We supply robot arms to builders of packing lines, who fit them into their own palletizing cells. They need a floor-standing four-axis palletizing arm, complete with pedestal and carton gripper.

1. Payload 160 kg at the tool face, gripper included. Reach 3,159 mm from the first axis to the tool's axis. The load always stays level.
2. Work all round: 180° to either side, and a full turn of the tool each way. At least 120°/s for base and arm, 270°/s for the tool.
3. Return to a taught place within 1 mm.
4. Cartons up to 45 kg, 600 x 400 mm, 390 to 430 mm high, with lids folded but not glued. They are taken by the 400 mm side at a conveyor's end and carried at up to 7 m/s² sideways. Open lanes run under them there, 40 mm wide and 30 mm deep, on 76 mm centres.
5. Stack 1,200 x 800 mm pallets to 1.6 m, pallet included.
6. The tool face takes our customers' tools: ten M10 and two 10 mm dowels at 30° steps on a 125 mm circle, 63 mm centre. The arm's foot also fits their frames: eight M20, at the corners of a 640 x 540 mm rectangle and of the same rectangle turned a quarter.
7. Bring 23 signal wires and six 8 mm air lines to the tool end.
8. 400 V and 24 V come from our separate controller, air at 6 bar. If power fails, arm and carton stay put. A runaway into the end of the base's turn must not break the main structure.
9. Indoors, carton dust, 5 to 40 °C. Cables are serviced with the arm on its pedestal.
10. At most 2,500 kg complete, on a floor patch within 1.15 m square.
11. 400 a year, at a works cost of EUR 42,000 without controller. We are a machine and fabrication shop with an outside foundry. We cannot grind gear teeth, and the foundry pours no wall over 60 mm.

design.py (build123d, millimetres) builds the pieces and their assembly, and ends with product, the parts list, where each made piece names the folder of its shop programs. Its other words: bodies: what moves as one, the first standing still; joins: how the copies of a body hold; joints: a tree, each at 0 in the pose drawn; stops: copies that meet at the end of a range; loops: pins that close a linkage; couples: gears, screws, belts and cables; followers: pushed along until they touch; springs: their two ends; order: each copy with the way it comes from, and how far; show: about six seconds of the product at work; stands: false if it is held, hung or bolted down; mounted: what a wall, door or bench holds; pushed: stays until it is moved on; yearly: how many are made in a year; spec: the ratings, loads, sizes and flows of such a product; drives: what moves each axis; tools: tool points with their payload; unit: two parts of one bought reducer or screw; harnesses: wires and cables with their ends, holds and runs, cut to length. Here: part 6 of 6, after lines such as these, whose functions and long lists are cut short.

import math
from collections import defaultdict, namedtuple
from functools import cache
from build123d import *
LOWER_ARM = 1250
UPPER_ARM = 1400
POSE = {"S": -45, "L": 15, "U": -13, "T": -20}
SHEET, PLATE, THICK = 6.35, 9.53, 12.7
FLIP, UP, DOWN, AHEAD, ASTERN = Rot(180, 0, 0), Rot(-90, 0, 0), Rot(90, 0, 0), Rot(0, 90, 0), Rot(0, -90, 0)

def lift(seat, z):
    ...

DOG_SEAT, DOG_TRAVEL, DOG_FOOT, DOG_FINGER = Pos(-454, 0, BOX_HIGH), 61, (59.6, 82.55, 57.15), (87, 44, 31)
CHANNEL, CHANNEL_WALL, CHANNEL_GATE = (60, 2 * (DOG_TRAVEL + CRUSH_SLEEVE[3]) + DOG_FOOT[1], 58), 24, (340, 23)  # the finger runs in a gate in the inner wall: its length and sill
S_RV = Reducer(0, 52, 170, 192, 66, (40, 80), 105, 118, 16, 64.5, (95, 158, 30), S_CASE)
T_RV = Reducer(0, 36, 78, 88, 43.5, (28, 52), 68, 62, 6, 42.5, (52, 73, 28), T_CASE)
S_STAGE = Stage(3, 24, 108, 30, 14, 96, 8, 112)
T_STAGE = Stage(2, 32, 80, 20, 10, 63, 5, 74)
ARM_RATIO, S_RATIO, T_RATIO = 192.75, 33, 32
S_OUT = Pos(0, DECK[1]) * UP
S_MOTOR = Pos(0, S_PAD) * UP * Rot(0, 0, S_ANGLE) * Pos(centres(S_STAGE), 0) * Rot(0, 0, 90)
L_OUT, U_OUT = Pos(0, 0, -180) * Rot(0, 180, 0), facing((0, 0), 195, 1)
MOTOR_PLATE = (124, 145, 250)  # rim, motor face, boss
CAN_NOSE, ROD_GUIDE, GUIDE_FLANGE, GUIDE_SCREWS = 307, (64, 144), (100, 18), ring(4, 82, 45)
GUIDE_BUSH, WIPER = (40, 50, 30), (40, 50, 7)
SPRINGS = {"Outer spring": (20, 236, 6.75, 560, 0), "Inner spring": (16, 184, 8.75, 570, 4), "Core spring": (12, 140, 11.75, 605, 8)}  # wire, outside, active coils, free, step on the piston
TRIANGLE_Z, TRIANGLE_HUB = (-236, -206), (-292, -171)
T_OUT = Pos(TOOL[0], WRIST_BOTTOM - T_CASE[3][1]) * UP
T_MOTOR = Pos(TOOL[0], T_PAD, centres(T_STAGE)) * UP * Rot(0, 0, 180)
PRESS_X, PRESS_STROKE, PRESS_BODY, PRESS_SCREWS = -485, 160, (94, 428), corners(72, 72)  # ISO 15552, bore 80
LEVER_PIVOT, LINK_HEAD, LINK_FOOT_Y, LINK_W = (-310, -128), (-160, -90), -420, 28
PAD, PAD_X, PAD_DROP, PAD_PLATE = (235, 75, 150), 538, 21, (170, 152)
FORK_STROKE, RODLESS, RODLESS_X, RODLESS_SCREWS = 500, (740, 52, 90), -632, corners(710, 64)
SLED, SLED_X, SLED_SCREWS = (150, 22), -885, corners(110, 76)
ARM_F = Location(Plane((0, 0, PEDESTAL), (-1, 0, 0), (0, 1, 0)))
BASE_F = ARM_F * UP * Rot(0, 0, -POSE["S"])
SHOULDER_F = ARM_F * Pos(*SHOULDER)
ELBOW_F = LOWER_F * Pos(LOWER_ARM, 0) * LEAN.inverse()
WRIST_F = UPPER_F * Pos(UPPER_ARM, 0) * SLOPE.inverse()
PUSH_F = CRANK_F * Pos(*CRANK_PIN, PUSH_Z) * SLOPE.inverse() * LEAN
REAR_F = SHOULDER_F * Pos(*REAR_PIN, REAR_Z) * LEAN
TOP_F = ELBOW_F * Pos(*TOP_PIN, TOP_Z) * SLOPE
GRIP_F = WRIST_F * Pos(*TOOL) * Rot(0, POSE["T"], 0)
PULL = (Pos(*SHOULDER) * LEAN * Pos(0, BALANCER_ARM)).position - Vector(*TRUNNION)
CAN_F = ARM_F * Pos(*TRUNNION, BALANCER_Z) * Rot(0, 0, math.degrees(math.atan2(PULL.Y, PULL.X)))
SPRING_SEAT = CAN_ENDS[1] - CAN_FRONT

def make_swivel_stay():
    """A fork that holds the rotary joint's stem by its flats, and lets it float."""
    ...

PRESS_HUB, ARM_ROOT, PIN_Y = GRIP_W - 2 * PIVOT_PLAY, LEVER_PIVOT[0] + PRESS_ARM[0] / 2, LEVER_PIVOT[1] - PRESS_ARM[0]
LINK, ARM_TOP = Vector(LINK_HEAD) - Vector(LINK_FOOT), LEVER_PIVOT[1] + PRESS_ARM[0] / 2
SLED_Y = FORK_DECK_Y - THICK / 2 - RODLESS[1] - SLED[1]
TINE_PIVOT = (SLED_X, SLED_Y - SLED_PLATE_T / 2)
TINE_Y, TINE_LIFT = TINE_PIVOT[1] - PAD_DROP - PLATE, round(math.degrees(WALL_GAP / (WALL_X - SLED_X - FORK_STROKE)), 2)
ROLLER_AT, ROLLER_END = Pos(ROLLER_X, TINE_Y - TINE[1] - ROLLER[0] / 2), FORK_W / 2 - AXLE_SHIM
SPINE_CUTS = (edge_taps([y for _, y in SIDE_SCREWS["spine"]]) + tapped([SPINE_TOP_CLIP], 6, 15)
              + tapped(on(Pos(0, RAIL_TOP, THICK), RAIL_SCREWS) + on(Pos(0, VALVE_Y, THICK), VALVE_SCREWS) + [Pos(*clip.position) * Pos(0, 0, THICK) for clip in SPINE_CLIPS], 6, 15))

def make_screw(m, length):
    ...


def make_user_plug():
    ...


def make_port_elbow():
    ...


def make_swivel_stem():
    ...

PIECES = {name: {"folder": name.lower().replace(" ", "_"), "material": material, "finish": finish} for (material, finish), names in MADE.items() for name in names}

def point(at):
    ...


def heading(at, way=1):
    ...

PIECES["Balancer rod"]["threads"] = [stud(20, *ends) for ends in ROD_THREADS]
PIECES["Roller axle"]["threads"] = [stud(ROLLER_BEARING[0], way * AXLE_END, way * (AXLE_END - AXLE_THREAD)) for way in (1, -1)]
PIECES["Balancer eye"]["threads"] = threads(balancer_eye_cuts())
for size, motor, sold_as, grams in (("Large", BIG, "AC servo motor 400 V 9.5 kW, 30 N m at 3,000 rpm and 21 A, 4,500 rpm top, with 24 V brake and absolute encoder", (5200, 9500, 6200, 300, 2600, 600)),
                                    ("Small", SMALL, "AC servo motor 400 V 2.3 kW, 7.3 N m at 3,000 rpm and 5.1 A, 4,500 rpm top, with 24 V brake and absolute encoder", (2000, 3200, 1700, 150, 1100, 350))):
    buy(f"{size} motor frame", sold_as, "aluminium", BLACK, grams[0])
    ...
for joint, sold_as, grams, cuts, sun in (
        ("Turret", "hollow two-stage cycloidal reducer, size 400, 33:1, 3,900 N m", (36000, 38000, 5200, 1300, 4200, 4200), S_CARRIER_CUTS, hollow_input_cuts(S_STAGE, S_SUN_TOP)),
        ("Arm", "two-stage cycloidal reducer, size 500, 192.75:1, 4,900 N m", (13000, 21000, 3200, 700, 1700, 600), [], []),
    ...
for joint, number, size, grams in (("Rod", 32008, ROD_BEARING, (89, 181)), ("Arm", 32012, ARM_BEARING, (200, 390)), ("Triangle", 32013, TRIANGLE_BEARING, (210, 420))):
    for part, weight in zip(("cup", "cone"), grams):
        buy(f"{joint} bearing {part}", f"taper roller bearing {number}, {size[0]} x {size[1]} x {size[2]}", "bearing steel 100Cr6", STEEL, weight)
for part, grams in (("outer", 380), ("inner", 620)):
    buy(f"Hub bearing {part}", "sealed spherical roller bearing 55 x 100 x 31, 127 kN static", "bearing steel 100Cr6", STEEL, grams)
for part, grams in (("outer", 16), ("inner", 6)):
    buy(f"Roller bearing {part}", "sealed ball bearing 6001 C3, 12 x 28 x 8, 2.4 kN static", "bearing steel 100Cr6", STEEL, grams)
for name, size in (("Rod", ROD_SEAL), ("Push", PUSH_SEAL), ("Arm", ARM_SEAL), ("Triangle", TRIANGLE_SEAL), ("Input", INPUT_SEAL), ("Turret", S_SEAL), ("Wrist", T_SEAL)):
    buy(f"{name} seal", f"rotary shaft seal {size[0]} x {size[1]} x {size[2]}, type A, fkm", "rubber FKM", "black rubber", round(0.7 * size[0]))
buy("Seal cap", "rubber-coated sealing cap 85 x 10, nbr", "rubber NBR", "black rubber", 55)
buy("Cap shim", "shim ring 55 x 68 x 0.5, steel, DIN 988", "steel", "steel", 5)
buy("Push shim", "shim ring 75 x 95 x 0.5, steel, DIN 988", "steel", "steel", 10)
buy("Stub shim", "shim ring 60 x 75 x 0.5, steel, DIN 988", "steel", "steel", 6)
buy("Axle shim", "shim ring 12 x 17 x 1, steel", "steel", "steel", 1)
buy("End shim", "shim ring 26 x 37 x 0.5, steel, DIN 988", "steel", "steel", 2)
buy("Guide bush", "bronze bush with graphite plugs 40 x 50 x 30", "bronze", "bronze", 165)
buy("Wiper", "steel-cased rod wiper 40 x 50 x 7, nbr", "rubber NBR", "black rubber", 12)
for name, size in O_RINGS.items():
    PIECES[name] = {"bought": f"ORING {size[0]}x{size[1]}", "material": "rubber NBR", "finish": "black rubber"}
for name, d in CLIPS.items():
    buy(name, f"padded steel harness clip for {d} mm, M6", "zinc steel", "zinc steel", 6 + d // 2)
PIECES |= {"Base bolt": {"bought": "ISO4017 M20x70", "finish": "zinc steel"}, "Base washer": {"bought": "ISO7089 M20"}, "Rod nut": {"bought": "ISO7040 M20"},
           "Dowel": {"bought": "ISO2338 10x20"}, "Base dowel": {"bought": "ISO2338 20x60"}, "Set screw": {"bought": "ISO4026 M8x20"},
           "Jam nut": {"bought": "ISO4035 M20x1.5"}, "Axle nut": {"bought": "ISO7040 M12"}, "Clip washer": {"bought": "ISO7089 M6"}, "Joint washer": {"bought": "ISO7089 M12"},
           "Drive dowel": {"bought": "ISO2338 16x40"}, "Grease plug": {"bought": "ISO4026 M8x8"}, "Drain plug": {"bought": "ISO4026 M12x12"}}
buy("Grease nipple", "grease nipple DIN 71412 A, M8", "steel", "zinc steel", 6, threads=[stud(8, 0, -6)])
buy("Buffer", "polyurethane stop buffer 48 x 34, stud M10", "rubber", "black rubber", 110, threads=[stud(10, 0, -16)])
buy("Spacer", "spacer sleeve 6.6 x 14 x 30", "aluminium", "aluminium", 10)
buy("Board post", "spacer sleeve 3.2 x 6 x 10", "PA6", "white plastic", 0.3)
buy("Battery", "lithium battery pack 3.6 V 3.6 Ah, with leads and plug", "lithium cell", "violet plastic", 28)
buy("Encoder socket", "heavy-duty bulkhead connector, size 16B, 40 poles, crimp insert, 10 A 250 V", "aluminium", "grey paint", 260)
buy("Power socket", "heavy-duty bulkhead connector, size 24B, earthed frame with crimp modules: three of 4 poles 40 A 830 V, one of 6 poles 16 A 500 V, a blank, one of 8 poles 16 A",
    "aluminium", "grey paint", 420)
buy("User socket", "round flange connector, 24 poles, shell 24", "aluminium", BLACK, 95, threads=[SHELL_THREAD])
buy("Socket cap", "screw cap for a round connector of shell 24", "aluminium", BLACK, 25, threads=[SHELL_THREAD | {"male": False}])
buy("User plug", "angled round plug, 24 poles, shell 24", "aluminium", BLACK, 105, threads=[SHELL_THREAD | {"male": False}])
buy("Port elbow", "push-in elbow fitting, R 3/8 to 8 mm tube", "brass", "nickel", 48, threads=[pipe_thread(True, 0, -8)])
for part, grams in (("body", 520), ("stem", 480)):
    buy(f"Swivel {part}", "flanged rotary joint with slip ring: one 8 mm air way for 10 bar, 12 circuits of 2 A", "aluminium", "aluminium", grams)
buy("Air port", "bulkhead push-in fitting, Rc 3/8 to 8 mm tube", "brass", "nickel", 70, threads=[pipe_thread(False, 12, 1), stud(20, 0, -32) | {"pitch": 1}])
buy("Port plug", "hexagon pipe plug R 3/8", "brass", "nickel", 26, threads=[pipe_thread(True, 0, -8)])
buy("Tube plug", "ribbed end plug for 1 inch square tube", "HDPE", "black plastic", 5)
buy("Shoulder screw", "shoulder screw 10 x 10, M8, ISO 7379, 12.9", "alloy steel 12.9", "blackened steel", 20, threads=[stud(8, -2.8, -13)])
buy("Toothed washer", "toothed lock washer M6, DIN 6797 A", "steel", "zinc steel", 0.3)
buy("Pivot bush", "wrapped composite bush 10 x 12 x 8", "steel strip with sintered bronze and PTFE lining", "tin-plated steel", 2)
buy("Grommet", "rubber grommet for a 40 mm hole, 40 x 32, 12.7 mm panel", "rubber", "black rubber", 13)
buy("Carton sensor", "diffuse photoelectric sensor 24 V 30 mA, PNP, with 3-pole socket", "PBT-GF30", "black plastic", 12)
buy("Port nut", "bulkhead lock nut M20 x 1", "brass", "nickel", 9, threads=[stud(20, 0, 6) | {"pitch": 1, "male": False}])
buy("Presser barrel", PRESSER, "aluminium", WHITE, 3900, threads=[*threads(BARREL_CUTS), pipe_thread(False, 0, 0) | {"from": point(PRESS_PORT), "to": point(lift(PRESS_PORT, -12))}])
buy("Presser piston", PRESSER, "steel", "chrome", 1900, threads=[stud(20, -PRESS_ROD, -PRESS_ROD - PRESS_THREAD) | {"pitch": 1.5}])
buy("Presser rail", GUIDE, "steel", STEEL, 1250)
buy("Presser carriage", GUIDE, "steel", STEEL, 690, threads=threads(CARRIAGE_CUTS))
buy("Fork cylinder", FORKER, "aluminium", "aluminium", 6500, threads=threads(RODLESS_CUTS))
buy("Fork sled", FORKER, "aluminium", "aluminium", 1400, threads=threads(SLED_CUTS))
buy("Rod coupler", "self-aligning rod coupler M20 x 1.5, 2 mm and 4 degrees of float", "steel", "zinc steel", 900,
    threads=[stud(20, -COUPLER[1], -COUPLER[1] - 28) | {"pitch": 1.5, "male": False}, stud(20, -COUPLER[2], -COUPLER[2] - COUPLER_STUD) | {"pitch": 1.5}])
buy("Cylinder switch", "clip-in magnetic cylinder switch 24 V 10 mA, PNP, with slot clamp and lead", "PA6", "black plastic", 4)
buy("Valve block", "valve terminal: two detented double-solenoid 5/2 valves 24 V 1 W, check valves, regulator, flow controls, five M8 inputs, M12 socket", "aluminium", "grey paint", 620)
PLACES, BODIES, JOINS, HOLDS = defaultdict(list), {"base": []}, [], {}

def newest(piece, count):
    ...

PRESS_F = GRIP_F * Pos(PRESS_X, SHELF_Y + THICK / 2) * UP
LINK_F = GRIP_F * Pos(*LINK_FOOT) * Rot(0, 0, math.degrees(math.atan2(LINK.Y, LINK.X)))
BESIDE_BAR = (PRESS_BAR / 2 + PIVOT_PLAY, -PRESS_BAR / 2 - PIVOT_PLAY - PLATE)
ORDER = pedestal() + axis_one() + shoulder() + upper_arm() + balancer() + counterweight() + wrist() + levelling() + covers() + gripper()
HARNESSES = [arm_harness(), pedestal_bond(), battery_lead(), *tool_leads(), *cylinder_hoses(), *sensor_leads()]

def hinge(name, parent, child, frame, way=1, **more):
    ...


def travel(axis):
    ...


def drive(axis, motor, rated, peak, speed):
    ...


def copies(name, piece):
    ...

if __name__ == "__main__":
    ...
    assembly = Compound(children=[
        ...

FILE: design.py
        *copies("Swivel stem", make_swivel_stem()),  # Swivel stem
        *copies("Swivel stay", make_swivel_stay()),  # Swivel stay
        *copies("User plug", make_user_plug()),  # User plug
        *copies("Port elbow", make_port_elbow()),  # Port elbow
        *copies("Screw M3x16", make_screw(3, 16)),  # Screw M3x16
        *copies("Screw M3x25", make_screw(3, 25)),  # Screw M3x25
        *copies("Screw M4x10", make_screw(4, 10)),  # Screw M4x10
        *copies("Screw M4x12", make_screw(4, 12)),  # Screw M4x12
        *copies("Screw M5x16", make_screw(5, 16)),  # Screw M5x16
        *copies("Screw M5x20", make_screw(5, 20)),  # Screw M5x20
        *copies("Screw M6x8", make_screw(6, 8)),  # Screw M6x8
        *copies("Screw M6x12", make_screw(6, 12)),  # Screw M6x12
        *copies("Screw M6x16", make_screw(6, 16)),  # Screw M6x16
        *copies("Screw M6x20", make_screw(6, 20)),  # Screw M6x20
        *copies("Screw M6x25", make_screw(6, 25)),  # Screw M6x25
        *copies("Screw M6x30", make_screw(6, 30)),  # Screw M6x30
        *copies("Screw M6x40", make_screw(6, 40)),  # Screw M6x40
        *copies("Screw M6x45", make_screw(6, 45)),  # Screw M6x45
        *copies("Screw M8x16", make_screw(8, 16)),  # Screw M8x16
        *copies("Screw M8x20", make_screw(8, 20)),  # Screw M8x20
        *copies("Screw M8x25", make_screw(8, 25)),  # Screw M8x25
        *copies("Screw M8x30", make_screw(8, 30)),  # Screw M8x30
        *copies("Screw M8x80", make_screw(8, 80)),  # Screw M8x80
        *copies("Screw M10x20", make_screw(10, 20)),  # Screw M10x20
        *copies("Screw M10x25", make_screw(10, 25)),  # Screw M10x25
        *copies("Screw M10x30", make_screw(10, 30)),  # Screw M10x30
        *copies("Screw M10x35", make_screw(10, 35)),  # Screw M10x35
        *copies("Screw M10x140", make_screw(10, 140)),  # Screw M10x140
        *copies("Screw M12x35", make_screw(12, 35)),  # Screw M12x35
        *copies("Screw M12x45", make_screw(12, 45)),  # Screw M12x45
        *copies("Screw M12x50", make_screw(12, 50)),  # Screw M12x50
        *copies("Screw M12x65", make_screw(12, 65)),  # Screw M12x65
        *copies("Screw M12x80", make_screw(12, 80)),  # Screw M12x80
        *copies("Screw M16x120", make_screw(16, 120)),  # Screw M16x120
        *copies("Screw M20x70", make_screw(20, 70)),  # Screw M20x70
        *copies("Screw M20x80", make_screw(20, 80)),  # Screw M20x80
    ])

product = {
    "name": "Four-axis palletizing robot, 160 kg, with pedestal and carton gripper",
    "yearly": 400,

    "pieces": PIECES,
    "bodies": BODIES,
    "joins": JOINS,
    "joints": [
        hinge("S", "base", "turret", lift(ARM_F * S_OUT, 60), range=travel("S")),
        hinge("L", "turret", "lower arm", lift(SHOULDER_F * L_OUT, 50), range=travel("L")),
        hinge("U", "turret", "crank", lift(SHOULDER_F * U_OUT, 50), range=travel("U"), after={"L": 58 - POSE["L"]}),
        hinge("elbow", "lower arm", "upper arm", ELBOW_F),
        hinge("push rod foot", "crank", "push rod", PUSH_F),
        hinge("triangle pivot", "lower arm", "triangle", lift(ELBOW_F, sum(TRIANGLE_HUB) / 2)),
        hinge("rear rod foot", "turret", "rear rod", REAR_F),
        hinge("wrist pivot", "upper arm", "wrist", WRIST_F),
        hinge("top rod root", "triangle", "top rod", TOP_F),
        hinge("T", "wrist", "flange", lift(WRIST_F * T_OUT, 40), range=travel("T")),
        hinge("trunnions", "turret", "balancer", CAN_F),
        hinge("balancer stroke", "balancer", "balancer rod", CAN_F * Pos(CAN_NOSE - GUIDE_BUSH[2] / 2, 0) * AHEAD, type="slide", range=[400 - PULL.length, 645 - PULL.length]),  # its room; axis 2 uses 234 of it
        hinge("stop dog", "base", "stop dog", lift(BASE_F * DOG_SEAT, CHANNEL[2] / 2) * UP, type="slide", range=[-DOG_TRAVEL, DOG_TRAVEL]),
        hinge("S input", "turret", "S input", lift(ARM_F * S_OUT, S_RV.top)),
        hinge("S rotor", "turret", "S rotor", lift(ARM_F * S_MOTOR, 12)),
        hinge("L rotor", "turret", "L rotor", lift(SHOULDER_F * L_OUT, MOTOR_PLATE[1] + 12)),
        hinge("U rotor", "turret", "U rotor", lift(SHOULDER_F * U_OUT, MOTOR_PLATE[1] + 12)),
        hinge("T input", "wrist", "T input", lift(WRIST_F * T_OUT, T_RV.top)),
        hinge("T rotor", "wrist", "T rotor", lift(WRIST_F * T_MOTOR, 12)),
        hinge("press", "flange", "presser", PRESS_F, -1, type="slide", range=[0, PRESS_STROKE]),
        hinge("lever pivot", "flange", "presser lever", GRIP_F * Pos(*LEVER_PIVOT)),
        *(hinge(f"{link} foot", "presser", link, lift(LINK_F, z + PLATE / 2)) for link, z in zip(("right link", "left link"), BESIDE_BAR)),
        hinge("pad pivot", "presser lever", "presser pad", GRIP_F * Pos(PAD_X, PIN_Y), range=[-15, 62], holds_by="load"),  # it hangs level, and the carton squares it; the range is what it uses, with no stops
        hinge("fork", "flange", "fork", GRIP_F * Pos(SLED_X, SLED_Y + SLED[1]) * AHEAD, type="slide", range=[0, FORK_STROKE]),
        hinge("tine pivot", "fork", "tines", GRIP_F * Pos(*TINE_PIVOT), range=[0, TINE_LIFT], after={"fork": FORK_STROKE}),  # the tines lie on the roller; run out, they lift as far as the wall
        hinge("roller", "flange", "roller", GRIP_F * ROLLER_AT),
    ],
    "loops": [{"between": bodies, "at": point(at), "axis": heading(ARM_F)} for bodies, at in (
        (["push rod", "upper arm"], PUSH_F * Pos(LOWER_ARM, 0)), (["rear rod", "triangle"], REAR_F * Pos(LOWER_ARM, 0)),
        (["top rod", "wrist"], TOP_F * Pos(UPPER_ARM, 0)), (["balancer rod", "lower arm"], CAN_F * Pos(PULL.length, 0)))]
    + [{"between": [link, "presser lever"], "at": point(LINK_F * Pos(LINK.length, 0, z + PLATE / 2)), "axis": heading(GRIP_F)} for link, z in zip(("right link", "left link"), BESIDE_BAR)],
    "stops": [*({"joint": "press", "at": at, "between": ["Presser piston-1", "Presser barrel-1"]} for at in (0, PRESS_STROKE)),
              *({"joint": "fork", "at": at, "between": ["Fork sled-1", "Fork cylinder-1"]} for at in (0, FORK_STROKE)),
              *({"joint": "tine pivot", "at": at, "between": ["Tine-2", other]} for at, other in ((0, "Tine roller-1"), (TINE_LIFT, "Carton wall-1"))),
              *({"joint": "stop dog", "at": at, "between": ["Stop dog-1", sleeve]} for at, sleeve in zip((DOG_TRAVEL, -DOG_TRAVEL), newest("Crush sleeve", 2)))],
    "followers": [{"joint": "stop dog", "between": ["Stop dog-1", "Turret-1"], "pushed": True}],
    "couples": [
        {"follows": "S input", "drive": "S", "ratio": -S_RATIO, "between": ["Turret reducer input-1", "Turret reducer carrier-1"], "unit": True},
        {"follows": "S rotor", "drive": "S input", "ratio": -S_STAGE.wheel / S_STAGE.pinion, "between": ["Turret pinion-1", "Turret gear-1"]},
        {"follows": "L rotor", "drive": "L", "ratio": ARM_RATIO, "between": ["Arm reducer input-1", "Arm reducer carrier-1"], "unit": True},
        {"follows": "U rotor", "drive": "U", "ratio": ARM_RATIO, "between": ["Arm reducer input-2", "Arm reducer carrier-2"], "unit": True},
        {"follows": "T input", "drive": "T", "ratio": T_RATIO, "between": ["Wrist reducer input-1", "Wrist reducer carrier-1"], "unit": True},
        {"follows": "T rotor", "drive": "T input", "ratio": -T_STAGE.wheel / T_STAGE.pinion, "between": ["Wrist pinion-1", "Wrist gear-1"]},
    ],
    "springs": [{"copy": f"{name}-1", "from": ["balancer rod", point(PLACES[name][0])], "to": ["balancer", point(CAN_F * Pos(SPRING_SEAT, 0))]} for name in SPRINGS],
    "drives": [
        drive("S", ("Large", 1), 3900, 9750, 140), drive("L", ("Large", 2), 4900, 12250, 136), drive("U", ("Large", 3), 4900, 12250, 136), drive("T", ("Small", 1), 490, 1220, 305),
        {"joint": "press", "by": ["Presser barrel-1", "Presser piston-1"], "rated": 2700, "peak": 3000, "speed": 400},
        {"joint": "fork", "by": ["Fork cylinder-1", "Fork sled-1"], "rated": 680, "peak": 750, "speed": 900},
    ],
    # With this long gripper loaded, the controller holds the tool to 8 m/s2 sideways: 1,320 N m on the wrist reducer's bearing, which allows 1,760.
    "tools": [{"on": "Tool flange-1", "at": point(GRIP_F), "payload_kg": 160}],
    "harnesses": HARNESSES,
    "order": ORDER,
    "show": [
        {"move": {"L": 12, "U": -10}, "seconds": 0.9}, {"move": {"fork": FORK_STROKE, "press": 136, "pad pivot": 50}, "seconds": 1},
        {"move": {"L": -20, "U": 18}, "seconds": 0.9}, {"move": {"S": 100, "T": -90}, "seconds": 1.3}, {"move": {"L": 22, "U": -4}, "seconds": 0.9},
        {"move": {"fork": 0, "press": 0, "pad pivot": 0}, "seconds": 0.8}, {"move": {"S": 0, "L": 0, "U": 0, "T": 0}, "seconds": 1.4},
    ],
    "stands": False,
    "mounted": ["Floor plate-1"],
    # The arm weighs 1,700 kg; pedestal (430 kg) and gripper (100 kg) are estimates.
    "spec": {"grams": 2_230_000, "volts": 400, "mates": [["Tool flange-1", "PCD 125"]]},
}
